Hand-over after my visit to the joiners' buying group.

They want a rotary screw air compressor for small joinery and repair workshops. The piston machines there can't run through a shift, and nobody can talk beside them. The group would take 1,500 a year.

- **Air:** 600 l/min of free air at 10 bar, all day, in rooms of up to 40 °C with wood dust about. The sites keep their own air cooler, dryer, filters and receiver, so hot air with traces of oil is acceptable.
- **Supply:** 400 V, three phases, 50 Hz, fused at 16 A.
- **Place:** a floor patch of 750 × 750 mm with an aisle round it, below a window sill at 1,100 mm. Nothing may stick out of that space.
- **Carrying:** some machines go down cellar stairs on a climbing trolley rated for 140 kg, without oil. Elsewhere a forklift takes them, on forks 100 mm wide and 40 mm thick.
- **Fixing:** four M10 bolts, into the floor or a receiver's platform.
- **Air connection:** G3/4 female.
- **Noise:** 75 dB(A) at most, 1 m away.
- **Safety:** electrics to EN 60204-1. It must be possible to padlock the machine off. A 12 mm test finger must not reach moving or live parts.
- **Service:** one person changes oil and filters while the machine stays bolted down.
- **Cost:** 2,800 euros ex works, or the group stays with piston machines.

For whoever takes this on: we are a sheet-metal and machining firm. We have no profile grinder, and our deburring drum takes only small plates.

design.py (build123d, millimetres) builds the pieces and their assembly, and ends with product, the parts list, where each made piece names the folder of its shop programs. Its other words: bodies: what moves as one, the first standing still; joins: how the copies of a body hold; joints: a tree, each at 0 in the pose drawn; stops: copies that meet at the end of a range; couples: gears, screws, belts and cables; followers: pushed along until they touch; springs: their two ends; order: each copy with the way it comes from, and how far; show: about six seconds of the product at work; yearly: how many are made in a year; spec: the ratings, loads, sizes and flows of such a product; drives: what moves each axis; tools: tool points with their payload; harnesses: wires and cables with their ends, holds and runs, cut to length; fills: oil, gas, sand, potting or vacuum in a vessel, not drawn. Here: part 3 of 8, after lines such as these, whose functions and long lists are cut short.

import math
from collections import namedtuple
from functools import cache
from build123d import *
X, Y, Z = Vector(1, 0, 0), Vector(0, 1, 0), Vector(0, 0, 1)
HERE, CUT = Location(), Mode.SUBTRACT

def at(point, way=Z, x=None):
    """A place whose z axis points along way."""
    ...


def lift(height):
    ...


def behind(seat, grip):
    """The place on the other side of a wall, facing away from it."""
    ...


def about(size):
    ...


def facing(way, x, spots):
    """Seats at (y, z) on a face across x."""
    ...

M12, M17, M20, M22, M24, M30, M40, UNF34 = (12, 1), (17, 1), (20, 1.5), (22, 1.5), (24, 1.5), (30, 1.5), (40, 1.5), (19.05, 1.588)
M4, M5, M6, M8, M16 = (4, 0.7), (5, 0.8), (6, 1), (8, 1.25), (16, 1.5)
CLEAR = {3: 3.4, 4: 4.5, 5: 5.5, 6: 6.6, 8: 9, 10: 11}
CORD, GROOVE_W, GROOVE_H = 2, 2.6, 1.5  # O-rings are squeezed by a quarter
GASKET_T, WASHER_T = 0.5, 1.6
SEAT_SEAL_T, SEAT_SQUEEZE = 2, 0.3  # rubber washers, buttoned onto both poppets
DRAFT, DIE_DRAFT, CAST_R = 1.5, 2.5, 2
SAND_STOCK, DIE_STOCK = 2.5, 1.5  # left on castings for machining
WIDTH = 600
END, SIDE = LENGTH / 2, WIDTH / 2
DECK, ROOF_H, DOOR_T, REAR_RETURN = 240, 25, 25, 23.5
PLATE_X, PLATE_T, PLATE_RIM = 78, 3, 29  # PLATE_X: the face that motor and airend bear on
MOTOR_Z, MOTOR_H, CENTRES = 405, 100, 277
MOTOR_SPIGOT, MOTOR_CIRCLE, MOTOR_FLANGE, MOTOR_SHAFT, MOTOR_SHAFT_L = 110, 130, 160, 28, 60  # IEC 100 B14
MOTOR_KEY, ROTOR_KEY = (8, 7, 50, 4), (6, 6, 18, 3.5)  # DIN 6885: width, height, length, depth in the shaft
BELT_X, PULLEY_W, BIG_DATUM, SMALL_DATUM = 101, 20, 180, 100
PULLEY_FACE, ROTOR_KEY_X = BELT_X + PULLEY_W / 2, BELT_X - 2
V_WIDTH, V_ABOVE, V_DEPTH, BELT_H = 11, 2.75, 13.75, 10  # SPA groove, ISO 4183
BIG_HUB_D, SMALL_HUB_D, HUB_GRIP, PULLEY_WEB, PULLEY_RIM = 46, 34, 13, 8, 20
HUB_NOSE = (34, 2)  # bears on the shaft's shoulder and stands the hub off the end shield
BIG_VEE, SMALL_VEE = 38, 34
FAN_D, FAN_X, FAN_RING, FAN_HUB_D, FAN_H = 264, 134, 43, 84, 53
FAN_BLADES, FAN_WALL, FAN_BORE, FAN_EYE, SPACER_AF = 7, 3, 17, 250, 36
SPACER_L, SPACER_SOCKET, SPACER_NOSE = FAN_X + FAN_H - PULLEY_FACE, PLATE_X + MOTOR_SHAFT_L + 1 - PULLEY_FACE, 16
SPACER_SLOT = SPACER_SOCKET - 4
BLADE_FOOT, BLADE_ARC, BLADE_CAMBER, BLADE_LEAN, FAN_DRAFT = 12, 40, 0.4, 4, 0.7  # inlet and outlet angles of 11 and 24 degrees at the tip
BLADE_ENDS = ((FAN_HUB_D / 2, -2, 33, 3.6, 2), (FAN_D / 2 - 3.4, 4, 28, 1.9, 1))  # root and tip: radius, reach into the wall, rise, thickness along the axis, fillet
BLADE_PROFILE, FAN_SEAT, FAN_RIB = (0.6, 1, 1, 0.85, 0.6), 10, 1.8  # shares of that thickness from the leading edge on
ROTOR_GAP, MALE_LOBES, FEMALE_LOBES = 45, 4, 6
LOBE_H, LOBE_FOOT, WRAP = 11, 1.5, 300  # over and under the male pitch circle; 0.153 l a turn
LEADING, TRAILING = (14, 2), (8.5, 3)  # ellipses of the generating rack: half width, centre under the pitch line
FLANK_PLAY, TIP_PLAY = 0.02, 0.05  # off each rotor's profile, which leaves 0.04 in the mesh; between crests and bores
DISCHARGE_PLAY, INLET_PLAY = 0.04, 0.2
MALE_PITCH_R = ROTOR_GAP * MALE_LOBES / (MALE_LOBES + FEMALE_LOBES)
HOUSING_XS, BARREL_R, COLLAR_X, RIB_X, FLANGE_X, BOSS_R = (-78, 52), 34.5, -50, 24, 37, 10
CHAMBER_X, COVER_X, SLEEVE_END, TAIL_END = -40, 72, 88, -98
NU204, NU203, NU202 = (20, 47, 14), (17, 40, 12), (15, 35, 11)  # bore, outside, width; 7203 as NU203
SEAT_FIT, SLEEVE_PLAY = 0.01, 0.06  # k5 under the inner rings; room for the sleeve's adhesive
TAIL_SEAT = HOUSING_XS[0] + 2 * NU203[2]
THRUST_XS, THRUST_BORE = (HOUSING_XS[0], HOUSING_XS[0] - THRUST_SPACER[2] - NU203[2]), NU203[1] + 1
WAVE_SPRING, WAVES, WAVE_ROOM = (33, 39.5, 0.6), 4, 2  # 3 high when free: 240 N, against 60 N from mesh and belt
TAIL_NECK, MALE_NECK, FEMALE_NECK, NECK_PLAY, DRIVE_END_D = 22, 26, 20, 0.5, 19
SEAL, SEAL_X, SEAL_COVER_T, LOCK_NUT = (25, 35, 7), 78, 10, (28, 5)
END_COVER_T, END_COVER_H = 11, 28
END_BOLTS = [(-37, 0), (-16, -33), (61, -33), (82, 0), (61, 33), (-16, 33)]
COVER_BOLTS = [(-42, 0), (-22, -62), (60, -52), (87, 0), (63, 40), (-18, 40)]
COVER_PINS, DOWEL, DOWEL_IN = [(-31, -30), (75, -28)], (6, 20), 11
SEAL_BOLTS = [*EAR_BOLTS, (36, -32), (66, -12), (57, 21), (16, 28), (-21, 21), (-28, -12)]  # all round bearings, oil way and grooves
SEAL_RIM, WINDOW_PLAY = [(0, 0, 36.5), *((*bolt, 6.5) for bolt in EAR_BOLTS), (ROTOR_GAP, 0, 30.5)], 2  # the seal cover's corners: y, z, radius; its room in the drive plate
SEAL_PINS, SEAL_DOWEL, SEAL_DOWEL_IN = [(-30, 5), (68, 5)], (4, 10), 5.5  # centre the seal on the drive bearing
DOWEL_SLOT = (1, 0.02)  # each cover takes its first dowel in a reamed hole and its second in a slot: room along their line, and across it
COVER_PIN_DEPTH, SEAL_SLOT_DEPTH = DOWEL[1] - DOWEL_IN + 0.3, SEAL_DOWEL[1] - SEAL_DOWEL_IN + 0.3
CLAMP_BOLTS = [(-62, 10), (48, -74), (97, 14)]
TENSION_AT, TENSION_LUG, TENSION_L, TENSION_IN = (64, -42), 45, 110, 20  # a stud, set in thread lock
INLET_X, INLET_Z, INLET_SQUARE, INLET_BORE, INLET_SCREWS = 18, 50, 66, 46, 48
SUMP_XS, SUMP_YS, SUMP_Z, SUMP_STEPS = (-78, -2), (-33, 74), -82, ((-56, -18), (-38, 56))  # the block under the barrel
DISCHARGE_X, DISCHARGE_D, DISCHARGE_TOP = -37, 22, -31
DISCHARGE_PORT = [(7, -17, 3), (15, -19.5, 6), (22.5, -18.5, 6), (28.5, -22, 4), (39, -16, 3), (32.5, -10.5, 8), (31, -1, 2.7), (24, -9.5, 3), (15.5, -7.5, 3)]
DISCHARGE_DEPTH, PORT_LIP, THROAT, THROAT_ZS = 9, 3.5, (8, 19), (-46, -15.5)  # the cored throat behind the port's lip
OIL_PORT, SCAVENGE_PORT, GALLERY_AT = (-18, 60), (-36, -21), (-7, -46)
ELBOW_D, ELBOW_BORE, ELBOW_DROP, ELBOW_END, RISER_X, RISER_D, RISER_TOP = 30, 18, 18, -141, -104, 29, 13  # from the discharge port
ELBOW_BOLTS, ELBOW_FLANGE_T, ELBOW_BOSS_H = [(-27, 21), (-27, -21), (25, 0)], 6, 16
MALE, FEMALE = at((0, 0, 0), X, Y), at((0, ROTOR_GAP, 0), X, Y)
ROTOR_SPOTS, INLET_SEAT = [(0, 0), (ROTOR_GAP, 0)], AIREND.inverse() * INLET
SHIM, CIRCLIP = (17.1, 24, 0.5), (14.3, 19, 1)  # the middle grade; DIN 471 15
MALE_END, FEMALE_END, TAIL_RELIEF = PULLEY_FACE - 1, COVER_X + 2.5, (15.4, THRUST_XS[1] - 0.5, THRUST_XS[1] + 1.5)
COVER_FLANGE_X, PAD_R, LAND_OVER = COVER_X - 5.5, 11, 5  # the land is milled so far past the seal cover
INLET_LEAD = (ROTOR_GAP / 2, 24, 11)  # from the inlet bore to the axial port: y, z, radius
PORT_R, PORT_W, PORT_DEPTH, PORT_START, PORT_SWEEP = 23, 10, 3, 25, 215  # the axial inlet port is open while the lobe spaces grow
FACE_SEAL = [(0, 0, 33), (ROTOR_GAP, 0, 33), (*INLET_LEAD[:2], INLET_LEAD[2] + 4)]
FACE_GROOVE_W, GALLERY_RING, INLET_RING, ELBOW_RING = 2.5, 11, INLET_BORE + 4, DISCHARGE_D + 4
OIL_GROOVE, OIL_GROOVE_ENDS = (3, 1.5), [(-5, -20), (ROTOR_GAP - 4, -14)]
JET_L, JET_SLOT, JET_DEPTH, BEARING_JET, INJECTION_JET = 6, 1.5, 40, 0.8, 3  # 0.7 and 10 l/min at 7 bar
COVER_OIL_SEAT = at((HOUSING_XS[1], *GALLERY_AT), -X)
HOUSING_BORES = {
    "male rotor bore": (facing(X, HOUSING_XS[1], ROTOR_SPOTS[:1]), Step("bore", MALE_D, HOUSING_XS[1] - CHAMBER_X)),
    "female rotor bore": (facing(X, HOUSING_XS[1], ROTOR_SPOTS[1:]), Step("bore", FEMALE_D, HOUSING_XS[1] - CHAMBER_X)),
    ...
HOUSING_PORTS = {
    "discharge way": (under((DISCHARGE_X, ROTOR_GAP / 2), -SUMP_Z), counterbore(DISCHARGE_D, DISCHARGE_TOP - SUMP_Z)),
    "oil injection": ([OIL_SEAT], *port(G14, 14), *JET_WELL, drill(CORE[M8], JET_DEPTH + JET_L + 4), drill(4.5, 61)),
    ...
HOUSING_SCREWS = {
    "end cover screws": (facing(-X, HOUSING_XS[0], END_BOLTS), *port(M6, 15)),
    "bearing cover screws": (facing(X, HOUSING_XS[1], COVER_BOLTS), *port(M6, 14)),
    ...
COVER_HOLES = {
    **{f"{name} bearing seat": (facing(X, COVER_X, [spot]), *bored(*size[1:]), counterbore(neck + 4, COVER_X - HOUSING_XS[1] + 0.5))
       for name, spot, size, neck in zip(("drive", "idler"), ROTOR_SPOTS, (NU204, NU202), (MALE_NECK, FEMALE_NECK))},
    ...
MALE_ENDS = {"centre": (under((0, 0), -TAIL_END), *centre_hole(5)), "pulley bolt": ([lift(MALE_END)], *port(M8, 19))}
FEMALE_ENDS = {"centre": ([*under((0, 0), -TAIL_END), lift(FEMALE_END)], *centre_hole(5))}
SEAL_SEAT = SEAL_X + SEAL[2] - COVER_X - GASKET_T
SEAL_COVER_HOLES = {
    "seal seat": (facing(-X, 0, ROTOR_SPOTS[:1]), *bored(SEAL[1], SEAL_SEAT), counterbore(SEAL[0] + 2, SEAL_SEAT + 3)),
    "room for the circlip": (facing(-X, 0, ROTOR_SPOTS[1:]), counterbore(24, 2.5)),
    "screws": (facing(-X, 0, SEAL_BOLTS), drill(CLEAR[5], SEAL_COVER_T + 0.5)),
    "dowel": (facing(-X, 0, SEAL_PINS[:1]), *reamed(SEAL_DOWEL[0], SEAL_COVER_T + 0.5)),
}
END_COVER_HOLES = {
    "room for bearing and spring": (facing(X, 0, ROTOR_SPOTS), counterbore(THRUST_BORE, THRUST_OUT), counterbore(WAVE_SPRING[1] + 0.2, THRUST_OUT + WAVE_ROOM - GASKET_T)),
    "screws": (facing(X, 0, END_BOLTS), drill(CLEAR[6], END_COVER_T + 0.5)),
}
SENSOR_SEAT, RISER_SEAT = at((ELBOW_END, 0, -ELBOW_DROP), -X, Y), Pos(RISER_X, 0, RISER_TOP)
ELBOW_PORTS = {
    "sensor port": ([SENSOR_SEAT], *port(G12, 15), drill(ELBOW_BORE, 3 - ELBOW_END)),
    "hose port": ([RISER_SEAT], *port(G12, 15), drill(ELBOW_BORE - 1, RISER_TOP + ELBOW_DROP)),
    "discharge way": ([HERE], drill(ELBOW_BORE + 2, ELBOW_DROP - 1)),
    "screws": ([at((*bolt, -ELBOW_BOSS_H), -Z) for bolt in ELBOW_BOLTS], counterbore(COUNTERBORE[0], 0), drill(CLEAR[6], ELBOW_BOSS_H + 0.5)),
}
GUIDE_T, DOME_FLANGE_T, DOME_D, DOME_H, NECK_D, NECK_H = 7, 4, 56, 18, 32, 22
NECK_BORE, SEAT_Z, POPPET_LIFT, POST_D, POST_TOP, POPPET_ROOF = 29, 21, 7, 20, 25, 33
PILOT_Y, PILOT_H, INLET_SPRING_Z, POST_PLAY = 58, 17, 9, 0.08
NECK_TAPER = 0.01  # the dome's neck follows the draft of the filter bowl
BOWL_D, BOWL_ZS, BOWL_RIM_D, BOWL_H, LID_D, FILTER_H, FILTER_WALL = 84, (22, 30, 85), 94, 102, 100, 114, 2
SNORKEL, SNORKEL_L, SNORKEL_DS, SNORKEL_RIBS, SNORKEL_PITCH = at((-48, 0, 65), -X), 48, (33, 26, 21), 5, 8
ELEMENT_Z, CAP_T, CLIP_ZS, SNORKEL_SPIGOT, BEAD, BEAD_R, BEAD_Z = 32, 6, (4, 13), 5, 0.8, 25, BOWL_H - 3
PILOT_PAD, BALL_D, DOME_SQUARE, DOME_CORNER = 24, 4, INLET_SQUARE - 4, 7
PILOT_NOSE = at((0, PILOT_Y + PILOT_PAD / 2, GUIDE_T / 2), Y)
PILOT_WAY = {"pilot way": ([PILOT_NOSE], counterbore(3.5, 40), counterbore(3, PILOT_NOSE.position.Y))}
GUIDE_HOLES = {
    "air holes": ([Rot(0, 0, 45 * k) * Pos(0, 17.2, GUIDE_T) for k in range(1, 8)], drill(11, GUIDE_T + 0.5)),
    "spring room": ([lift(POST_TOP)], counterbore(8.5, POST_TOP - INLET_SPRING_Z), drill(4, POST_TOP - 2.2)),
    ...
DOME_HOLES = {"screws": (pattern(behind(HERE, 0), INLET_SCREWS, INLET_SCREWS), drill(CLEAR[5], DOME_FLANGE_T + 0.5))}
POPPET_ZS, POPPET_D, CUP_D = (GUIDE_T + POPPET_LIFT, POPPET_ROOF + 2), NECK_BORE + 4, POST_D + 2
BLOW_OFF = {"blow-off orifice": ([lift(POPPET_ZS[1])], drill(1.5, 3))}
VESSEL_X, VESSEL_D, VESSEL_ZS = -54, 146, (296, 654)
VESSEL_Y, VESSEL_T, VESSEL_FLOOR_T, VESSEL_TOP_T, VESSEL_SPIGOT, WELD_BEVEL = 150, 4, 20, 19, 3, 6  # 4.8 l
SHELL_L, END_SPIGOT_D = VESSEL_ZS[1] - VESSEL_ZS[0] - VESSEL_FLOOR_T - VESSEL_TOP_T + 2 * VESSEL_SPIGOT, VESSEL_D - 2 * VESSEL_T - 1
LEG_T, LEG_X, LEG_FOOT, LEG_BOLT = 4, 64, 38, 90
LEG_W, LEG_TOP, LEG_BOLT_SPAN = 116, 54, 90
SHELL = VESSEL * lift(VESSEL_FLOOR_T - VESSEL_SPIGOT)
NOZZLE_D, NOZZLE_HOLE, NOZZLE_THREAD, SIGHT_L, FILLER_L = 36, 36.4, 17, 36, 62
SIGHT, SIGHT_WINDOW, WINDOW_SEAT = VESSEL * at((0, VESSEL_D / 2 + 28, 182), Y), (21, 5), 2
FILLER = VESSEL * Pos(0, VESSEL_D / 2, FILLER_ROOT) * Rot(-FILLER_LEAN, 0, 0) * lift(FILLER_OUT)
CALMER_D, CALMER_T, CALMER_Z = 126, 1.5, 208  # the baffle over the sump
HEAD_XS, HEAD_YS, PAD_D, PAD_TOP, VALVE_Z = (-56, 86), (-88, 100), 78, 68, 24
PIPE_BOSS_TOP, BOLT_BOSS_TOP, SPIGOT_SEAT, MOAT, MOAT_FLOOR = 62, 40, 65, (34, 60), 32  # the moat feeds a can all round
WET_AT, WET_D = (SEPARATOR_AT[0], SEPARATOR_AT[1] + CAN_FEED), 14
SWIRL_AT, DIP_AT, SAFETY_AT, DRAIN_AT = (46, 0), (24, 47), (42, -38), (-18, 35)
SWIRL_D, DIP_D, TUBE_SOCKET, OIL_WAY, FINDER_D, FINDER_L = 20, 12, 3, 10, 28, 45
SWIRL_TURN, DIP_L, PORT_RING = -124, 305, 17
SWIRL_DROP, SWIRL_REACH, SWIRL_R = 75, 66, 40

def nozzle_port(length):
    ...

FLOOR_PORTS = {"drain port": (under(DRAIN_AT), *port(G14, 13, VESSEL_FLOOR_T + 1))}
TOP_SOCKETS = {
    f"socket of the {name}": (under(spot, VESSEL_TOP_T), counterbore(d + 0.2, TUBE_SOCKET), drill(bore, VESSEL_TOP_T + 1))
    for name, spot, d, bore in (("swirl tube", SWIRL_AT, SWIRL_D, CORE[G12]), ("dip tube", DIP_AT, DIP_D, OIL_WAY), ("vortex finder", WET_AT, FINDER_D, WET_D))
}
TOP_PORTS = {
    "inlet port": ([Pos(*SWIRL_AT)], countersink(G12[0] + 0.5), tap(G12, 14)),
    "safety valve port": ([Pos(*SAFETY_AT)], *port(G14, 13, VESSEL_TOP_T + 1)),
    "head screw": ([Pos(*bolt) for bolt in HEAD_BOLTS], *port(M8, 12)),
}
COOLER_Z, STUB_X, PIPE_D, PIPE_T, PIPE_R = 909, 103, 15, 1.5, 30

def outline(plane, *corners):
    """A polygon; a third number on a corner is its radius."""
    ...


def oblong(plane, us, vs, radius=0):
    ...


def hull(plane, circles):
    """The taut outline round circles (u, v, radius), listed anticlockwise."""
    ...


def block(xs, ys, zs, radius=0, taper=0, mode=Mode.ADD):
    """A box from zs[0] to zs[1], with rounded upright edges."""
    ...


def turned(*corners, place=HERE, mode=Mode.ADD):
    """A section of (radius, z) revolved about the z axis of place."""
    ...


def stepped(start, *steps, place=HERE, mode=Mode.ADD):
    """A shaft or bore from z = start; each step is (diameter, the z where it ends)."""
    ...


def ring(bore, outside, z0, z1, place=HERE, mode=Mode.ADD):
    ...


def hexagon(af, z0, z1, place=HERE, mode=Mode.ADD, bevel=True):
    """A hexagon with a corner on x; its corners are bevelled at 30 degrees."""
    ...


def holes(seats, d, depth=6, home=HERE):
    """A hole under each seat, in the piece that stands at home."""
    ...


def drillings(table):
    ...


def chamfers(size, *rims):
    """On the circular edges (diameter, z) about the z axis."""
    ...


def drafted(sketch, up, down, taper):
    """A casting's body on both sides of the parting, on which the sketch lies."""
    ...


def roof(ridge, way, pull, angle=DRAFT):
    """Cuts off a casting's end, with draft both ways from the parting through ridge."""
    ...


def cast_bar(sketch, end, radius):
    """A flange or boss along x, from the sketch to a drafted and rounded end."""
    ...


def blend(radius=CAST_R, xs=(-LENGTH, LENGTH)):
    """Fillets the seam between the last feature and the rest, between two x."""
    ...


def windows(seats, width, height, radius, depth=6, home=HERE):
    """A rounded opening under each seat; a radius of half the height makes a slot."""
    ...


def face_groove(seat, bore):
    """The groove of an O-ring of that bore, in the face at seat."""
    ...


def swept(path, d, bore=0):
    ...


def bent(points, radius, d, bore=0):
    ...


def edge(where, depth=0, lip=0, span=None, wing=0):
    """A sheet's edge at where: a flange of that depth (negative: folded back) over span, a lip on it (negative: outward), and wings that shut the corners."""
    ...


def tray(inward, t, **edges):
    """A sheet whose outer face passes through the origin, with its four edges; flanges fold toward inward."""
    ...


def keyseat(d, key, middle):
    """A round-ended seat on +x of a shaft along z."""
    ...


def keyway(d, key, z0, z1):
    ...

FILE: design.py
def make_motor_shaft():
    with BuildPart() as part:
        stepped(-40, (35, 0), (MOTOR_SHAFT, MOTOR_SHAFT_L))
        keyseat(MOTOR_SHAFT, MOTOR_KEY, MOTOR_SHAFT_L / 2)
        holes([lift(MOTOR_SHAFT_L)], 10, 22)
    return part.part


def make_key(key):
    width, height, length, _ = key
    with BuildPart() as part:
        with BuildSketch(Plane.YZ):
            SlotOverall(length, width, rotation=90)
        extrude(amount=height)
    return part.part


def vee(datum, angle, depth):
    """The corners of a V section at that datum diameter."""
    slope, top = math.tan(math.radians(angle / 2)), datum / 2 + V_ABOVE
    wide, narrow = V_WIDTH / 2 + V_ABOVE * slope, V_WIDTH / 2 - (depth - V_ABOVE) * slope
    return [(top, -wide), (top, wide), (top - depth, narrow), (top - depth, -narrow)]


def motor_pulley_casting():
    rim, half, hub, web = BIG_DATUM / 2 + V_ABOVE, PULLEY_W / 2 + SAND_STOCK, PLATE_X - BELT_X - SAND_STOCK, PULLEY_WEB / 2
    nave, inner, outer = BIG_HUB_D / 2 + SAND_STOCK, rim - PULLEY_RIM, rim + SAND_STOCK
    with BuildPart() as part:
        turned((0, hub), (nave - 0.5, hub, 1), (nave + 0.5, -web, 3), (inner - 1, -web, 3), (inner, -half, 1), (outer, -half, 1), (outer + 0.5, 0),
               (outer, half, 1), (inner, half, 1), (inner - 1, web, 3), (nave + 0.5, web, 3), (nave - 0.5, half, 1), (0, half))
    return part.part


def make_motor_pulley():
    rim, half, hub = BIG_DATUM + 2 * V_ABOVE, PULLEY_W / 2, PLATE_X - BELT_X
    with BuildPart() as part:
        add(motor_pulley_casting())
        stepped(hub, (2 * BIG_HUB_D, -half), (rim, half), mode=Mode.INTERSECT)
        ring(BIG_HUB_D, 2 * BIG_HUB_D, hub, hub + HUB_GRIP, mode=CUT)
        ring(HUB_NOSE[0], 2 * BIG_HUB_D, hub, hub + HUB_NOSE[1], mode=CUT)
        holes([lift(half)], MOTOR_SHAFT, half - hub)
        chamfers(0.5, (rim, half), (rim, -half), (BIG_HUB_D, hub + HUB_NOSE[1]), (MOTOR_SHAFT, half), (MOTOR_SHAFT, hub))
        turned(*vee(BIG_DATUM, BIG_VEE, V_DEPTH), mode=CUT)
        keyway(MOTOR_SHAFT, MOTOR_KEY, hub, half)
    return part.part


def make_airend_pulley():
    rim, half, hub = SMALL_DATUM + 2 * V_ABOVE, PULLEY_W / 2, SLEEVE_END - BELT_X
    with BuildPart() as part:
        stepped(hub, (SMALL_HUB_D, -half), (rim, half))
        holes([lift(half)], DRIVE_END_D, half - hub)
        chamfers(0.5, (rim, half), (rim, -half), (SMALL_HUB_D, hub), (DRIVE_END_D, half), (DRIVE_END_D, hub))
        turned(*vee(SMALL_DATUM, SMALL_VEE, V_DEPTH), mode=CUT)
        keyway(DRIVE_END_D, ROTOR_KEY, hub, half)
    return part.part


def make_belt():
    """Round the motor pulley at the origin and the airend pulley up the x axis."""
    lean = math.degrees(math.acos((BIG_DATUM - SMALL_DATUM) / 2 / CENTRES))
    span = CENTRES * math.sin(math.radians(lean))
    big, small = (outline(Plane.XZ, *vee(datum, 36, BELT_H)) for datum in (BIG_DATUM, SMALL_DATUM))
    with BuildPart() as part:
        revolve(Rot(0, 0, lean) * big, Axis.Z, 360 - 2 * lean)
        for s in (1, -1):
            extrude(Rot(0, 0, s * lean) * big, s * span)
        revolve(Pos(CENTRES, 0) * Rot(0, 0, -lean) * small, Axis((CENTRES, 0, 0), Z), 2 * lean)
    return part.part


def make_fan_spacer():
    """Clamps the pulley and carries the fan; the motor's key drives it."""
    with BuildPart() as part:
        hexagon(SPACER_AF, 0, SPACER_L - FAN_WALL)
        stepped(SPACER_L - FAN_WALL, (SPACER_NOSE, SPACER_L))  # takes the screw's load off the plastic
        stepped(0, (MOTOR_SHAFT, SPACER_SOCKET), (CLEAR[10], SPACER_L), mode=CUT)
        chamfers(0.5, (MOTOR_SHAFT, 0))
        chamfers(0.3, (SPACER_NOSE, SPACER_L))
        windows([at((SPACER_AF, 0, 0), X, Z)], 2 * SPACER_SLOT, MOTOR_KEY[0], MOTOR_KEY[0] / 2, SPACER_AF)
    return part.part


def fan_stations():
    """Radial planes across one blade, and across the gap behind it, each with the height of the parting as a share of the rise."""
    def plane(turn):
        return Plane(Rot(0, 0, -turn) * lift(FAN_H / 2) * Rot(-BLADE_LEAN, 0, 0) * lift(-FAN_H / 2) * Plane.XZ.location)

    shares = [k / (len(BLADE_PROFILE) - 1) for k in range(len(BLADE_PROFILE))]
    return ([(plane(BLADE_ARC * u), u - BLADE_CAMBER * u * (1 - u)) for u in shares],
            [(plane(BLADE_ARC + (360 / FAN_BLADES - BLADE_ARC) * u), 1 - u) for u in shares])


def fan_wall(end, height, profile=0):
    """The corners of hub or ring, drafted both ways from the parting; with a profile they start and end on the blade."""
    r, reach, rise, thickness, radius = end
    ridge, half, low, high, side = BLADE_FOOT + rise * height, profile * thickness / 2, -FAN_WALL, FAN_H + FAN_WALL, 1 if reach > 0 else -1

    def face(z):
        return r + side * abs(z - ridge) * math.tan(math.radians(FAN_DRAFT)), z

    back = [face(high), (r + reach, high), (r + reach, low), face(low)]
    return ([(*face(ridge + half), radius), *back, (*face(ridge - half), radius)] if profile else [face(ridge), *back])[::-side]


def fan_cup():
    """The inside of the hub: a hexagon seat for the spacer, ribbed to the wall."""
    wall, web = FAN_HUB_D / 2 - FAN_WALL, FAN_H - FAN_WALL
    with BuildPart() as part:
        turned((0, web), (wall - 0.4, web, 1.5), (wall, 0), (wall + 1.5, 0), (wall + 1.5, FAN_H + 1), (0, FAN_H + 1))
        with BuildSketch(Plane.XY.offset(web + 1)) as seat:
            RegularPolygon(SPACER_AF / 2 + 2.2, 6, major_radius=False)
            fillet(seat.vertices(), 3)
        extrude(amount=-FAN_SEAT - 1, taper=0.5)
        blend(0.8)
        with BuildSketch(Plane.XY.offset(web + 1)), PolarLocations(SPACER_AF / 2 + 1, 6, 30):
            Rectangle(wall - SPACER_AF / 2, FAN_RIB, align=(Align.MIN, Align.CENTER))
        extrude(amount=1 - FAN_SEAT, taper=1)
        blend(0.7)
        with BuildPart(mode=CUT) as socket:
            with BuildSketch(Plane.XY.offset(web)) as floor:
                RegularPolygon(SPACER_AF / 2 + 0.1, 6, major_radius=False)
                fillet(floor.vertices(), 0.75)
            extrude(amount=-FAN_SEAT, taper=-0.5)
            fillet(socket.edges().group_by(Axis.Z)[-1], 0.7)
    return part.part


def make_fan():
    """An axial impeller whose cambered blades end in a ring."""
    tip, hub, skirt, (blade, gap) = FAN_D / 2, FAN_HUB_D / 2, BLADE_FOOT - 4, fan_stations()
    with BuildPart() as sector:
        loft([outline(plane, *(corner for end in BLADE_ENDS for corner in fan_wall(end, height, profile))) for (plane, height), profile in zip(blade, BLADE_PROFILE)])
        for end in BLADE_ENDS:
            loft([outline(plane, *fan_wall(end, height)) for plane, height in gap])
    with BuildPart() as part:
        with PolarLocations(0, FAN_BLADES):
            add(sector.part)
        add(fan_cup())
        turned((FAN_BORE / 2, skirt), (hub + 3, skirt), (hub + 3, 0), (tip, 0), (tip - 0.5, FAN_RING + 1, 2), (tip - 8, FAN_RING + 1), (tip - 8, FAN_H - 3),
               (hub + 2, FAN_H - 3), (hub - 1.5, FAN_H, 2), (FAN_BORE / 2, FAN_H), mode=Mode.INTERSECT)
    return part.part


# ---------------------------------------------------------------- airend


def rack_flank(half_width, sink):
    """One flank of the rack that generates both rotors, tip to root: an ellipse, then an arc. Points are (along, up, angle of the normal)."""
    tall = LOBE_H + sink
    turns = [math.pi / 2 - math.acos(sink / tall) * k / 14 for k in range(15)]
    crest = [(half_width * math.cos(t), tall * math.sin(t) - sink, math.atan2(half_width * math.sin(t), tall * math.cos(t))) for t in turns]
    along, _, pressure = crest[-1]
    radius = LOBE_FOOT / (1 - math.sin(pressure))
    normals = [pressure + (math.pi / 2 - pressure) * k / 6 for k in range(7)]
    return crest, [(along + radius * (math.cos(pressure) - math.cos(n)), radius * (1 - math.sin(n)) - LOBE_FOOT, n) for n in normals]


def rotor_body(lobes, side):
    """The rack's envelope, twisted; side is 1 for the right-handed male and -1 for the female."""
    pitch_r = MALE_PITCH_R * lobes / MALE_LOBES
    trailing = [[(-u, v, math.pi - n) for u, v, n in curve[::-1]] for curve in rack_flank(*TRAILING)[::-1]]
    curves = [*trailing, *rack_flank(*LEADING)]

    def touch(lobe, u, v, normal):
        rolled = u - v / math.tan(normal)
        point = Vector(pitch_r + side * v - FLANK_PLAY * math.sin(normal), u - rolled - side * FLANK_PLAY * math.cos(normal))
        point = point.rotate(Axis.Z, math.degrees(rolled / pitch_r) + 360 * lobe / lobes)
        return side * point.X, point.Y

    with BuildSketch(Plane.XY.offset(CHAMBER_X + DISCHARGE_PLAY)) as section:
        with BuildLine():
            for lobe in range(lobes):
                for curve in curves:
                    Spline(*(touch(lobe, *point) for point in curve))
                RadiusArc(touch(lobe, *curves[-1][-1]), touch(lobe + 1, *curves[0][0]), -side * (pitch_r - side * LOBE_FOOT - FLANK_PLAY))
        make_face()
    length = HOUSING_XS[1] - CHAMBER_X - DISCHARGE_PLAY - INLET_PLAY
    add(Solid.extrude_linear_with_rotation(section.sketch.face(), (0, 0, CHAMBER_X + DISCHARGE_PLAY), Z * length, side * WRAP * MALE_LOBES / lobes))


def rotor_shaft(ends, *steps):
    """The tail with its bearing seats and M17 x 1 thread, then the steps of the inlet end."""
    seat = NU203[0] + SEAT_FIT
    stepped(TAIL_END, (M17[0], THRUST_XS[1]), (seat, TAIL_SEAT + SHIM[2]), (TAIL_NECK, 0), *steps)
    chamfers(0.7, (M17[0], TAIL_END))
    chamfers(0.3, *steps[1:])
    ring(TAIL_RELIEF[0], TAIL_NECK, *TAIL_RELIEF[1:], mode=CUT)
    drillings(ends)


def male_shaft():
    with BuildPart() as part:
        rotor_shaft(MALE_ENDS, (MALE_NECK, COVER_X - NU204[2]), (NU204[0] + SEAT_FIT, SLEEVE_END - 1), (DRIVE_END_D, MALE_END))
    return part.part


def female_shaft():
    with BuildPart() as part:
        rotor_shaft(FEMALE_ENDS, (FEMALE_NECK, COVER_X - NU202[2]), (NU202[0] + SEAT_FIT, FEMALE_END))
        ring(*CIRCLIP[:2], COVER_X, COVER_X + CIRCLIP[2] + 0.1, mode=CUT)
    return part.part

def make_male_rotor():
    with BuildPart() as part:
        add(male_shaft())
        keyseat(DRIVE_END_D, ROTOR_KEY, ROTOR_KEY_X)
        rotor_body(MALE_LOBES, 1)
    return part.part


def make_female_rotor():
    with BuildPart() as part:
        add(female_shaft())
        rotor_body(FEMALE_LOBES, -1)
    return part.part


def twin(plane, male_r, female_r):
    return hull(plane, [(0, 0, male_r), (ROTOR_GAP, 0, female_r)])


def boss_pairs(plane):
    """The six screw bosses of the discharge end, joined two and two; upright pairs are widest on the parting."""
    bosses = [(*bolt, BOSS_R) for bolt in END_BOLTS]
    return [hull(plane, bosses[::3]), *(hull(plane, [bosses[k], (bosses[k][0], 0, BOSS_R + 1), bosses[-k], (bosses[k][0], 0, BOSS_R + 1)]) for k in (1, 2))]


def end_outline(x):
    """The barrel with its six screw bosses."""
    with BuildSketch(Plane.YZ.offset(x)) as sketch:
        add(twin(Plane.XY, BARREL_R + 1, BARREL_R + 1))
        add(boss_pairs(Plane.XY))
        fillet([v for v in sketch.vertices() if 1 < abs(v.Y) < BARREL_R - 5 and END_BOLTS[0][0] + 1 < v.X < END_BOLTS[3][0] - 1], 3)
    return sketch.sketch


def flange_outline(x, less=0):
    return hull(Plane.YZ.offset(x), [(*bolt, BOSS_R - less) for bolt in COVER_BOLTS])


@cache
def housing_casting():
    """The outside of the rotor housing; the mould parts through both axes."""
    tail, face, half = HOUSING_XS[0] - 10, HOUSING_XS[1] + 10, INLET_SQUARE / 2
    (_, right), (near, far), ((near_x, near_y), (far_x, far_y)) = SUMP_XS, SUMP_YS, SUMP_STEPS
    with BuildPart() as part:
        extrude(twin(Plane.YZ.offset(tail - 20), BARREL_R, BARREL_R), face - tail + 40)
        turned((0, -INLET_Z), (half + 14, -INLET_Z), (half + 13, -18, 6), (half - 1, -3), (0, -3), place=INLET_SEAT)  # the shoulder up to the inlet
        blend(5)
        foot = about(INLET_SQUARE + 2 * INLET_Z * math.tan(math.radians(2 * DRAFT)))
        extrude(oblong(Plane(INLET_SEAT * lift(-INLET_Z)), foot, foot, 12), INLET_Z + SAND_STOCK, taper=2 * DRAFT)
        blend(3)
        sump = outline(Plane.XY, (tail, near_y, 6), (near_x, near_y, 4), (near_x, near, 6), (right, near, 8), (right, far, 8), (far_x, far, 8), (far_x, far_y, 6), (tail, far_y, 6))
        add(mirror(extrude(sump, SAND_STOCK - SUMP_Z, taper=DRAFT, mode=Mode.PRIVATE), Plane.XY, mode=Mode.PRIVATE))
        blend(4)
        extrude(hull(Plane.YZ.offset(right - 12), [(*GALLERY_AT, 12.5), (GALLERY_AT[0], -10, 13.5)]), RIB_X - right + 20)
        blend(3)
        cast_bar(flange_outline(face, 3), RIB_X - 1, 3)
        blend(2, (0, face - 1))
        cast_bar(flange_outline(face), FLANGE_X - 1, 2.5)
        for y, z in COVER_BOLTS[::3]:  # lugs on the parting
            turned((0, RIB_X - 4.2), (BOSS_R + 1, RIB_X - 3.8, 8), (BOSS_R + 1, face), (0, face), place=at((0, y, z), X))
        level, *upright = boss_pairs(Plane.YZ.offset(tail - 20))
        cast_bar(level, COLLAR_X, 4)
        blend(3, (tail - 19, 0))
        for pair in upright:
            cast_bar(pair, COLLAR_X, 4)
        cast_bar(twin(Plane.YZ.offset(tail), BARREL_R + 1, BARREL_R + 1), COLLAR_X - 5, 0.8)
        for x, way in zip(HOUSING_XS, (-X, X)):
            roof(X * x + way * (SAND_STOCK + 1.5), way, Z)
    return part.part


def discharge_room():
    """The cored port in the end wall, and the throat that leads down from it."""
    wall = Plane.YZ.offset(CHAMBER_X)
    with BuildPart() as throat:
        with Locations((CHAMBER_X - PORT_LIP - THROAT[0] / 2, ROTOR_GAP / 2)):
            add(extrude(oblong(Plane.XY.offset(THROAT_ZS[1]), *map(about, THROAT), 3.5), THROAT_ZS[0] - THROAT_ZS[1], taper=1, mode=Mode.PRIVATE))
        fillet(throat.faces().filter_by(Axis.Z).edges(), CAST_R)
    with BuildPart() as part:
        drafted(outline(wall, *DISCHARGE_PORT), 2 * SAND_STOCK, DISCHARGE_DEPTH, 1)
        fillet(part.edges().group_by(Axis.X)[0], CAST_R)
        add(throat.part)
    return part.part


def face_seal_path(x):
    return hull(Plane.YZ.offset(x), FACE_SEAL).wire()


def make_rotor_housing():
    face, (y, z, lead) = HOUSING_XS[1], INLET_LEAD
    with BuildPart() as part:
        add(housing_casting())
        block(HOUSING_XS, about(WIDTH), (SUMP_Z, INLET_Z), mode=Mode.INTERSECT)
        add(discharge_room(), mode=CUT)
        drillings(HOUSING_BORES | HOUSING_PORTS | HOUSING_SCREWS)
        holes(facing(X, face, [(y, z)]), 2 * lead, face - INLET_X)
        face_groove(INLET_SEAT, INLET_RING)
        face_groove(behind(COVER_OIL_SEAT, 0), GALLERY_RING)
        with BuildSketch(Plane.YZ.offset(face)):
            for side, mode in ((1, Mode.ADD), (-1, CUT)):
                add(hull(Plane.XY, [(u, v, r + side * FACE_GROOVE_W / 2) for u, v, r in FACE_SEAL]), mode=mode)
        extrude(amount=-GROOVE_H, mode=CUT)
    return part.part


def make_face_seal():
    with BuildPart() as part:
        swept(face_seal_path(0), CORD)
    return part.part


def make_jet(bore):  # a slotted M8 plug that meters the oil, set in thread lock
    with BuildPart() as part:
        ring(bore, M8[0], -JET_L, 0)
        chamfers(0.8, (M8[0], 0), (M8[0], -JET_L))
        block(about(2 * M8[0]), about(JET_SLOT), (-JET_SLOT, 0), mode=CUT)
    return part.part


def port_arcs():
    """The middle lines of the axial inlet port."""
    return [Plane.YZ.offset(HOUSING_XS[1]) * Pos(*spot) * Edge.make_circle(PORT_R, start_angle=start, end_angle=start + PORT_SWEEP)
            for spot, start in zip(ROTOR_SPOTS, (PORT_START, 180 - PORT_START - PORT_SWEEP))]


@cache
def cover_casting():
    """A flange with a raised land for the bearings, ribs out to three pads, and the lug for the tension stud."""
    back, middle, lug = HOUSING_XS[1] - SAND_STOCK, (ROTOR_GAP / 2, -5), TENSION_AT[1]
    parting, (left, low, right) = Plane.YZ.offset(back), ((*bolt, PAD_R + 3) for bolt in CLAMP_BOLTS)
    corners = [(*bolt, BOSS_R) for bolt in (COVER_BOLTS[1], COVER_BOLTS[4], (lug - 3, COVER_BOLTS[5][1]))]
    with BuildPart() as part:
        block((back, COVER_FLANGE_X), about(SIDE), about(SIDE))
        extrude(seal_outline(back, 1.5), COVER_X + SAND_STOCK - back, taper=DRAFT)
        blend(3)
        for bolt in CLAMP_BOLTS:
            turned((0, back + 1), (PAD_R + 0.8, back + 1), (PAD_R - 0.5, PLATE_X + SAND_STOCK), (0, PLATE_X + SAND_STOCK), place=at((0, *bolt), X))
            blend()
        for sketch in (*(hull(parting, [(*bolt, 4), (*middle, 5)]) for bolt in CLAMP_BOLTS), oblong(parting, (lug - 9, lug + 9), (17, 70), 8)):
            rib = extrude(sketch, COVER_X - 1 - back, taper=DRAFT, mode=Mode.PRIVATE)
            add(rib.fillet(2.5, rib.edges().group_by(Axis.X)[-1]))
            blend()
        extrude(hull(parting, [left, corners[0], low, right, *corners[1:]]), 2 * (PLATE_X - back), taper=DRAFT, mode=Mode.INTERSECT)
    return part.part


def dowel_slot(x, pins, d):
    """The slot for the second of two dowels; it points at the first."""
    (y0, z0), (y1, z1) = pins
    with BuildSketch(Plane.YZ.offset(x)) as sketch, Locations((y1, z1)):
        SlotOverall(*(d + room for room in DOWEL_SLOT), rotation=math.degrees(math.atan2(z1 - z0, y1 - y0)))
    return sketch.sketch


def make_bearing_cover():
    """Shuts the inlet end, holds its bearings, and bears on the drive plate with three pads."""
    face = HOUSING_XS[1]
    with BuildPart() as part:
        add(cover_casting())
        extrude(seal_outline(COVER_X, LAND_OVER), SAND_STOCK, mode=CUT)
        block((face, PLATE_X), about(WIDTH), about(WIDTH), mode=Mode.INTERSECT)
        block((face, PLATE_X), (-SIDE, TENSION_AT[1] + 18), (TENSION_LUG, 2 * TENSION_LUG), mode=CUT)
        drillings(COVER_HOLES)
        extrude(dowel_slot(face, COVER_PINS, DOWEL[0]), COVER_PIN_DEPTH, mode=CUT)
        with BuildSketch(Plane.YZ.offset(face)):
            for arc in port_arcs():
                SlotArc(Plane.YZ.offset(face).to_local_coords(arc), PORT_W)
            with Locations(INLET_LEAD[:2]):
                Circle(INLET_LEAD[2])
        extrude(amount=PORT_DEPTH, mode=CUT)
        for goal in OIL_GROOVE_ENDS:  # oil for bearings and seal
            extrude(hull(Plane.YZ.offset(COVER_X), [(*spot, OIL_GROOVE[0] / 2) for spot in (GALLERY_AT, goal)]), -OIL_GROOVE[1], mode=CUT)
    return part.part


def seal_outline(x, more=0):
    return hull(Plane.YZ.offset(x), [(y, z, r + more) for y, z, r in SEAL_RIM])


def make_seal_sleeve(stock=0):  # hardened and plunge ground, bonded to the shaft
    length, bore, r, lead = SLEEVE_END - COVER_X, (NU204[0] + SLEEVE_PLAY - stock) / 2, (SEAL[0] + stock) / 2, (1 + stock) / 2
    with BuildPart() as part:
        turned((bore, 0), (r, 0), (r, length - 3 * lead), (r - lead, length), (bore, length))
    return part.part


def make_seal_gasket():
    with BuildPart() as part:
        extrude(seal_outline(0), GASKET_T)
        extrude(twin(Plane.YZ, NU204[1] / 2 + 1, NU202[1] / 2 + 1), GASKET_T, mode=CUT)
        holes([at((GASKET_T, *bolt), X) for bolt in SEAL_BOLTS], CLEAR[5])
        holes(facing(X, GASKET_T, SEAL_PINS), CLEAR[SEAL_DOWEL[0]])
    return part.part


def seal_cover_casting():
    r, top = SEAL[1] / 2, SEAL_SEAT + 2.5
    with BuildPart() as part:
        extrude(seal_outline(-DIE_STOCK), SEAL_COVER_T + DIE_STOCK, taper=DIE_DRAFT)
        turned((0, 0), (r + 5, 0), (r + 4.2, top, 1), (0, top), place=MALE)
        blend(2)
        turned((0, -DIE_STOCK), (r - DIE_STOCK, -DIE_STOCK), (r - DIE_STOCK - 1, SEAL_SEAT - DIE_STOCK, 2), (0, SEAL_SEAT - DIE_STOCK), place=MALE, mode=CUT)
    return part.part


def make_seal_cover():
    with BuildPart() as part:
        add(seal_cover_casting())
        split(bisect_by=Plane.YZ)
        drillings(SEAL_COVER_HOLES)
        extrude(dowel_slot(0, SEAL_PINS, SEAL_DOWEL[0]), SEAL_SLOT_DEPTH, mode=CUT)
    return part.part


def make_end_gasket():
    with BuildPart() as part:
        extrude(end_outline(0), -GASKET_T)
        extrude(twin(Plane.YZ, THRUST_BORE / 2, THRUST_BORE / 2), -GASKET_T, mode=CUT)
        holes([at((0, *bolt), X) for bolt in END_BOLTS], CLEAR[6])
    return part.part


def end_cover_casting():
    parting = Plane.YZ.offset(DIE_STOCK)
    with BuildSketch(parting) as rooms:  # for the lock nuts, and between them the oil's way to the drain
        with Locations(*ROTOR_SPOTS):
            Circle(WAVE_SPRING[0] / 2 + 1)
        with Locations((ROTOR_GAP / 2, 8)):
            Circle(12)
        fillet([corner for corner in rooms.vertices() if corner.Y not in (0, 8)], 3)
    with BuildPart() as part:
        extrude(twin(parting, 30.3, 30.3), -END_COVER_H - DIE_STOCK, taper=DIE_DRAFT)
        fillet(part.faces().sort_by(Axis.X)[0].edges(), 4)
        extrude(end_outline(DIE_STOCK), -END_COVER_T - DIE_STOCK, taper=DIE_DRAFT)
        blend(1.5, (-END_COVER_H, -1))
        hollow = extrude(rooms.sketch, 6 - END_COVER_H - DIE_STOCK, taper=DIE_DRAFT + 0.5, mode=Mode.PRIVATE)
        add(hollow.fillet(4, hollow.faces().sort_by(Axis.X)[0].edges()), mode=CUT)
    return part.part


def make_end_cover():
    with BuildPart() as part:
        add(end_cover_casting())
        split(bisect_by=Plane.YZ, keep=Keep.BOTTOM)
        drillings(END_COVER_HOLES)
    return part.part


@cache
def elbow_casting():
    """The outside of the outlet elbow; the die parts through pipe and riser."""
    r, (first, second, third) = ELBOW_D / 2, ((*bolt, 7) for bolt in ELBOW_BOLTS)
    waist, seat, boss_h = (first[0], 0, 8), (0, 0, 17.5), ELBOW_BOSS_H + 2 * DIE_STOCK
    flange = [(x, y, radius + 2.5) for x, y, radius in (first, waist, second, seat, third, seat)]
    with BuildPart() as part:
        barrel(SENSOR_SEAT * Rot(0, 0, 90), ELBOW_D, r - ELBOW_END)
        barrel(RISER_SEAT * Rot(0, 0, 180), RISER_D, RISER_TOP + ELBOW_DROP + 6)
        blend()
        with BuildPart() as web:
            drafted(outline(Plane.XZ, (RISER_X, -ELBOW_DROP), (-12, -ELBOW_DROP), (-12, -7), (RISER_X, RISER_TOP)), 3, 3, DIE_DRAFT)
            fillet(web.faces().filter_by(Axis.Y).edges(), 2.5)
        blend()
        for circles, depth in (([(0, 0, r - 1), third], boss_h - DIE_STOCK), (flange, ELBOW_FLANGE_T + 1), ([first, waist, second, waist], boss_h)):
            with BuildPart():
                extrude(hull(Plane.XY, circles), ELBOW_D, both=True)
                roof(Z * 2 * DIE_STOCK, Z, Y, DIE_DRAFT)
                roof(Z * -depth, -Z, Y, DIE_DRAFT)
            blend()
    return part.part


def make_outlet_elbow():
    with BuildPart() as part:
        add(elbow_casting())
        block((ELBOW_END, SIDE), about(WIDTH), (-SIDE, RISER_TOP), mode=Mode.INTERSECT)
        block((SUMP_XS[0] - DISCHARGE_X, SIDE), about(WIDTH), (0, RISER_TOP), mode=CUT)
        drillings(ELBOW_PORTS)
        face_groove(HERE, ELBOW_RING)
    return part.part


# ---------------------------------------------------------------- inlet valve and air filter


def guide_outline():
    """The square plate, and the arm that carries the solenoid valve."""
    half, arm, nose = INLET_SQUARE / 2, PILOT_PAD / 2, PILOT_NOSE.position.Y
    right = [(half, -half, 9), (half, half, 9), (arm, half, 7), (arm, nose, 3)]
    return outline(Plane.XY, *right, *((-x, y, radius) for x, y, radius in right[::-1]))


def pilot_outline():
    return oblong(Plane((0, PILOT_Y, 0)), about(PILOT_PAD), about(PILOT_PAD), 3)


def make_inlet_guide():
    """A pierced plate with the post that the poppet slides on; vented air comes up the post and lifts the poppet shut."""
    with BuildPart() as part:
        extrude(guide_outline(), GUIDE_T)
        extrude(pilot_outline(), PILOT_H)
        stepped(0, (POST_D - POST_PLAY, POST_TOP))
        drillings(GUIDE_HOLES | PILOT_WAY)
    return part.part


def make_inlet_dome(square=DOME_SQUARE):
    r, seat, top = DOME_D / 2, SEAT_Z - GUIDE_T, DOME_H + NECK_H
    with BuildPart() as part:
        block(about(square), about(square), (0, DOME_FLANGE_T), DOME_CORNER)
        turned((0, 0), (r, 0), (r, DOME_H, 9), (NECK_D / 2 + NECK_TAPER * NECK_H, DOME_H, 1), (NECK_D / 2, top), (0, top))
        turned((0, 0), (INLET_BORE / 2, 0), (INLET_BORE / 2, seat, 4), (NECK_BORE / 2, seat), (NECK_BORE / 2, top), (0, top), mode=CUT)
        chamfers(0.5, (NECK_D, top), (INLET_BORE, 0))
        face_groove(behind(HERE, 0), INLET_RING)
        drillings(DOME_HOLES)
    return part.part


def make_inlet_poppet():  # check valve and unloader piston in one, with the blow-off orifice in its crown
    (skirt, crown), bead = POPPET_ZS, SEAT_Z + SEAT_SQUEEZE
    face = bead - SEAT_SEAL_T
    with BuildPart() as part:
        stepped(skirt, (CUP_D, face - 2), (POPPET_D, face), (CUP_D, bead), (CUP_D + 2, bead + 1), (CUP_D, crown))
        stepped(skirt, (POST_D, POPPET_ROOF), mode=CUT)
        chamfers(1, (CUP_D, crown))
        chamfers(0.2, (POST_D, skirt), (CUP_D, skirt))
        drillings(BLOW_OFF)
    return part.part


def bowl_room():
    """The inside of the filter bowl, round the spigot that carries the element."""
    w, (throat, low, high), neck, r, rim = FILTER_WALL, BOWL_ZS, NECK_D / 2, BOWL_D / 2, BOWL_RIM_D / 2
    with BuildPart() as part:
        turned((0, ELEMENT_Z + CAP_T), (neck + 0.6, ELEMENT_Z + CAP_T), (neck + 1, ELEMENT_Z + 2.5), (neck + 1, ELEMENT_Z, 0.6), (neck + w, ELEMENT_Z), (neck + w + 0.3, throat + w, 1),
               (r - w - 1, low + 1.4, 4), (r - w, high + w, w), (rim - w - 0.3, high + w, 1), (rim - w, BOWL_H), (0, BOWL_H))
    return part.part


def make_filter_bowl():
    w, (throat, low, high), neck, r, rim = FILTER_WALL, BOWL_ZS, NECK_D / 2, BOWL_D / 2, BOWL_RIM_D / 2
    socket, slit, tight, seat = SNORKEL_DS[0] / 2, CLIP_ZS[1] + 1, neck - 0.04, NECK_H - 3
    with BuildPart() as part:
        turned((0, 0), (neck + w - 0.2, 0), (neck + w - 0.05, CLIP_ZS[0]), (neck + w + 0.04, CLIP_ZS[1]), (neck + w + 0.3, throat, 2), (r - 1, low, 6), (r, high, 1), (rim - 0.3, high, 2),
               (rim, BEAD_Z), (rim - 0.1, BOWL_H), (0, BOWL_H))
        for spot in PolarLocations(rim - BEAD_R, 3, 60).local_locations:  # the lid snaps over three cams, and lets go on their 45 degree backs
            turned((0, BEAD_Z - 2), (BEAD_R + BEAD - 1.6, BEAD_Z - 2), (BEAD_R + BEAD - 0.02, BEAD_Z - 0.4), (BEAD_R + BEAD, BEAD_Z), (BEAD_R - 0.4, BOWL_H - 0.3), (0, BOWL_H - 0.3), place=spot)
        turned((0, -16), (socket + 0.4, -16), (socket, 0), (0, 0), place=SNORKEL)
        blend(1)
        add(bowl_room(), mode=CUT)
        turned((0, -18), (socket - w - 0.3, -18), (socket - w, 0), (0, 0), place=SNORKEL, mode=CUT)
        turned((0, 0), (tight + NECK_TAPER * seat, 0), (tight, seat), (neck - 0.6, ELEMENT_Z + CAP_T), (0, ELEMENT_Z + CAP_T), mode=CUT)  # tight on the dome above the slits, where it seals
        extrude(outline(Plane.YZ, (-1.2, 0), (1.2, 0), (0.8, slit, 0.7), (-0.8, slit, 0.7)), NECK_D, both=True, mode=CUT)  # the clip draws the neck shut
    return part.part


def make_filter_snorkel():
    """A ribbed, tapering intake pipe, spin welded into the bowl."""
    w, (socket, root, mouth) = FILTER_WALL, (d / 2 for d in SNORKEL_DS)
    slope, rib = (root - mouth) / (SNORKEL_L - w), ((0, 0.2), (1, 0.8), (1, 3.4), (0, 4.4))  # height and distance from the mouth
    corners = [(up, k * SNORKEL_PITCH + back) for k in range(SNORKEL_RIBS) for up, back in rib]
    ribs = [(mouth + slope * back + up, SNORKEL_L - back, 0.6) for up, back in corners[:0:-1]]
    with BuildPart() as part:
        turned((socket - 2 * w, -SNORKEL_SPIGOT), (socket - w - 0.1, -SNORKEL_SPIGOT), (socket - w, 0), (socket, 0), (socket, w, 0.6), (root, w + 0.2, 1), *ribs, (mouth, SNORKEL_L),
               (mouth - w, SNORKEL_L), (root - w, w), (socket - 2 * w - 0.2, -1))
    return part.part


def make_filter_lid():
    w, r, rim, low = FILTER_WALL, LID_D / 2, BOWL_RIM_D / 2, BOWL_ZS[-1] + 4
    with BuildPart() as part:
        turned((rim + 1, low), (r, low), (r - 0.3, BOWL_H + w, 3), (r - 12, FILTER_H, 6), (0, FILTER_H), (0, FILTER_H - w), (r - 12.7, FILTER_H - w, 4), (rim - 1.1, BOWL_H + 2.5, 1), (rim - 1, BOWL_H),
               (rim + BEAD + 0.05, BOWL_H, 0.6), (rim + BEAD + 0.1, BEAD_Z - 0.35, 0.5), (rim + 0.35, BEAD_Z - 0.9), (rim + 0.4, BEAD_Z - 3))
        with BuildPart():  # four sets of grip ribs
            with BuildSketch(Plane.XY.offset(BOWL_H)), PolarLocations(0, 4), PolarLocations(r - 7, 5, 5, 25):
                Rectangle(16, 1.8)
            extrude(amount=FILTER_H - BOWL_H, taper=DRAFT)
            turned((r - 13, FILTER_H - 1.5), (r - 1.5, BOWL_H + 1.5), (r - 2, FILTER_H - 5, 2), (r - 9, FILTER_H - 0.5), mode=Mode.INTERSECT)
        blend(0.5)
    return part.part


# ---------------------------------------------------------------- vessel and separator head


def make_vessel_shell():
    with BuildPart() as part:
        ring(VESSEL_D - 2 * VESSEL_T, VESSEL_D, 0, SHELL_L)
        holes([SIGHT, FILLER], NOZZLE_HOLE, FILLER_L + 10, SHELL)
    return part.part


def vessel_end(thickness):
    """A flat end, bevelled over the shell's whole wall for a fully penetrated seam, which its spigot backs; a negative thickness hangs under z = 0."""
    up, r, spigot_r = math.copysign(1, thickness), VESSEL_D / 2, END_SPIGOT_D / 2
    seam = thickness - up * VESSEL_SPIGOT
    with BuildPart() as part:
        turned((0, 0), (r, 0), (r, seam - up * WELD_BEVEL), (r - VESSEL_T, seam), (spigot_r, seam), (spigot_r, thickness), (0, thickness))
        chamfers(1, (END_SPIGOT_D, thickness))
    return part.part


def make_vessel_floor():
    with BuildPart() as part:
        add(vessel_end(VESSEL_FLOOR_T))
        drillings(FLOOR_PORTS)
    return part.part


def make_vessel_top():
    with BuildPart() as part:
        add(vessel_end(-VESSEL_TOP_T))
        drillings(TOP_SOCKETS | TOP_PORTS)
        for spot in (WET_AT, DIP_AT):
            face_groove(Pos(*spot), PORT_RING)
    return part.part


def make_sump_baffle():  # keeps the swirl off the oil, which drains round its rim
    with BuildPart() as part:
        stepped(0, (CALMER_D, CALMER_T))
        holes([Pos(*DIP_AT, CALMER_T)], DIP_D + 0.2)
        holes([Rot(0, 0, 60 * k) * Pos(CALMER_D / 4, 0, CALMER_T) for k in range(6)], 8)
    return part.part


def make_vessel_leg():
    high = VESSEL_ZS[0] - DECK
    with BuildPart() as part:
        tray(Z, LEG_T, left=edge(0, high), right=edge(LEG_FOOT), near=edge(-LEG_W / 2), far=edge(LEG_W / 2))
        for foot, top in zip(about(LEG_W), about(LEG_TOP)):
            extrude(outline(Plane.YZ, (foot, high / 2), (foot, high), (top, high)), LEG_T, dir=X, mode=CUT)
        holes([Pos(LEG_BOLT - LEG_X, y, LEG_T) for y in about(LEG_BOLT_SPAN)], CLEAR[8])
    return part.part


def make_nozzle(length):  # a welded G3/4 socket, ISO 228
    with BuildPart() as part:
        stepped(-length, (NOZZLE_D, 0))
        chamfer(part.edges().filter_by(GeomType.CIRCLE), 1)
        drillings(nozzle_port(length))
    return part.part


def make_swirl_tube():  # throws the mixture along the wall
    with BuildPart() as part:
        bent([(0, 0, 0), (0, 0, -SWIRL_DROP), (SWIRL_REACH, 0, -SWIRL_DROP)], SWIRL_R, SWIRL_D, SWIRL_D - 2 * PIPE_T)
    return part.part


def barrel(seat, d, length):
    """Metal round a drilling on the parting, with stock on its mouth."""
    turned((0, -length), (d / 2, -length, 0.4 * d), (d / 2, DIE_STOCK, 1), (0, DIE_STOCK + 0.03 * d), place=seat)


def moat(spot, start, angle):
    """Shallow all round, and deep over the angle where no drilling crosses it."""
    inner, outer = (d / 2 for d in MOAT)
    top, shelf = PAD_TOP + DIE_STOCK, PAD_TOP - 7
    turned((0, SPIGOT_SEAT + DIE_STOCK), (inner - 1, SPIGOT_SEAT + DIE_STOCK, 1), (inner - 0.7, shelf, CAST_R), (outer + 0.3, shelf, CAST_R), (outer + 0.7, top), (0, top), place=Pos(*spot), mode=CUT)
    with BuildSketch(Plane.XY.offset(shelf + CAST_R)) as mouth:
        with BuildLine(mode=Mode.PRIVATE):
            path = CenterArc(spot, (inner + outer) / 2, start, angle)
        SlotArc(path, outer - inner)
    well = extrude(mouth.sketch, MOAT_FLOOR - shelf - CAST_R, taper=DIE_DRAFT + 0.5, mode=Mode.PRIVATE)
    add(well.fillet(CAST_R, well.edges().group_by(Axis.Z)[0]), mode=CUT)
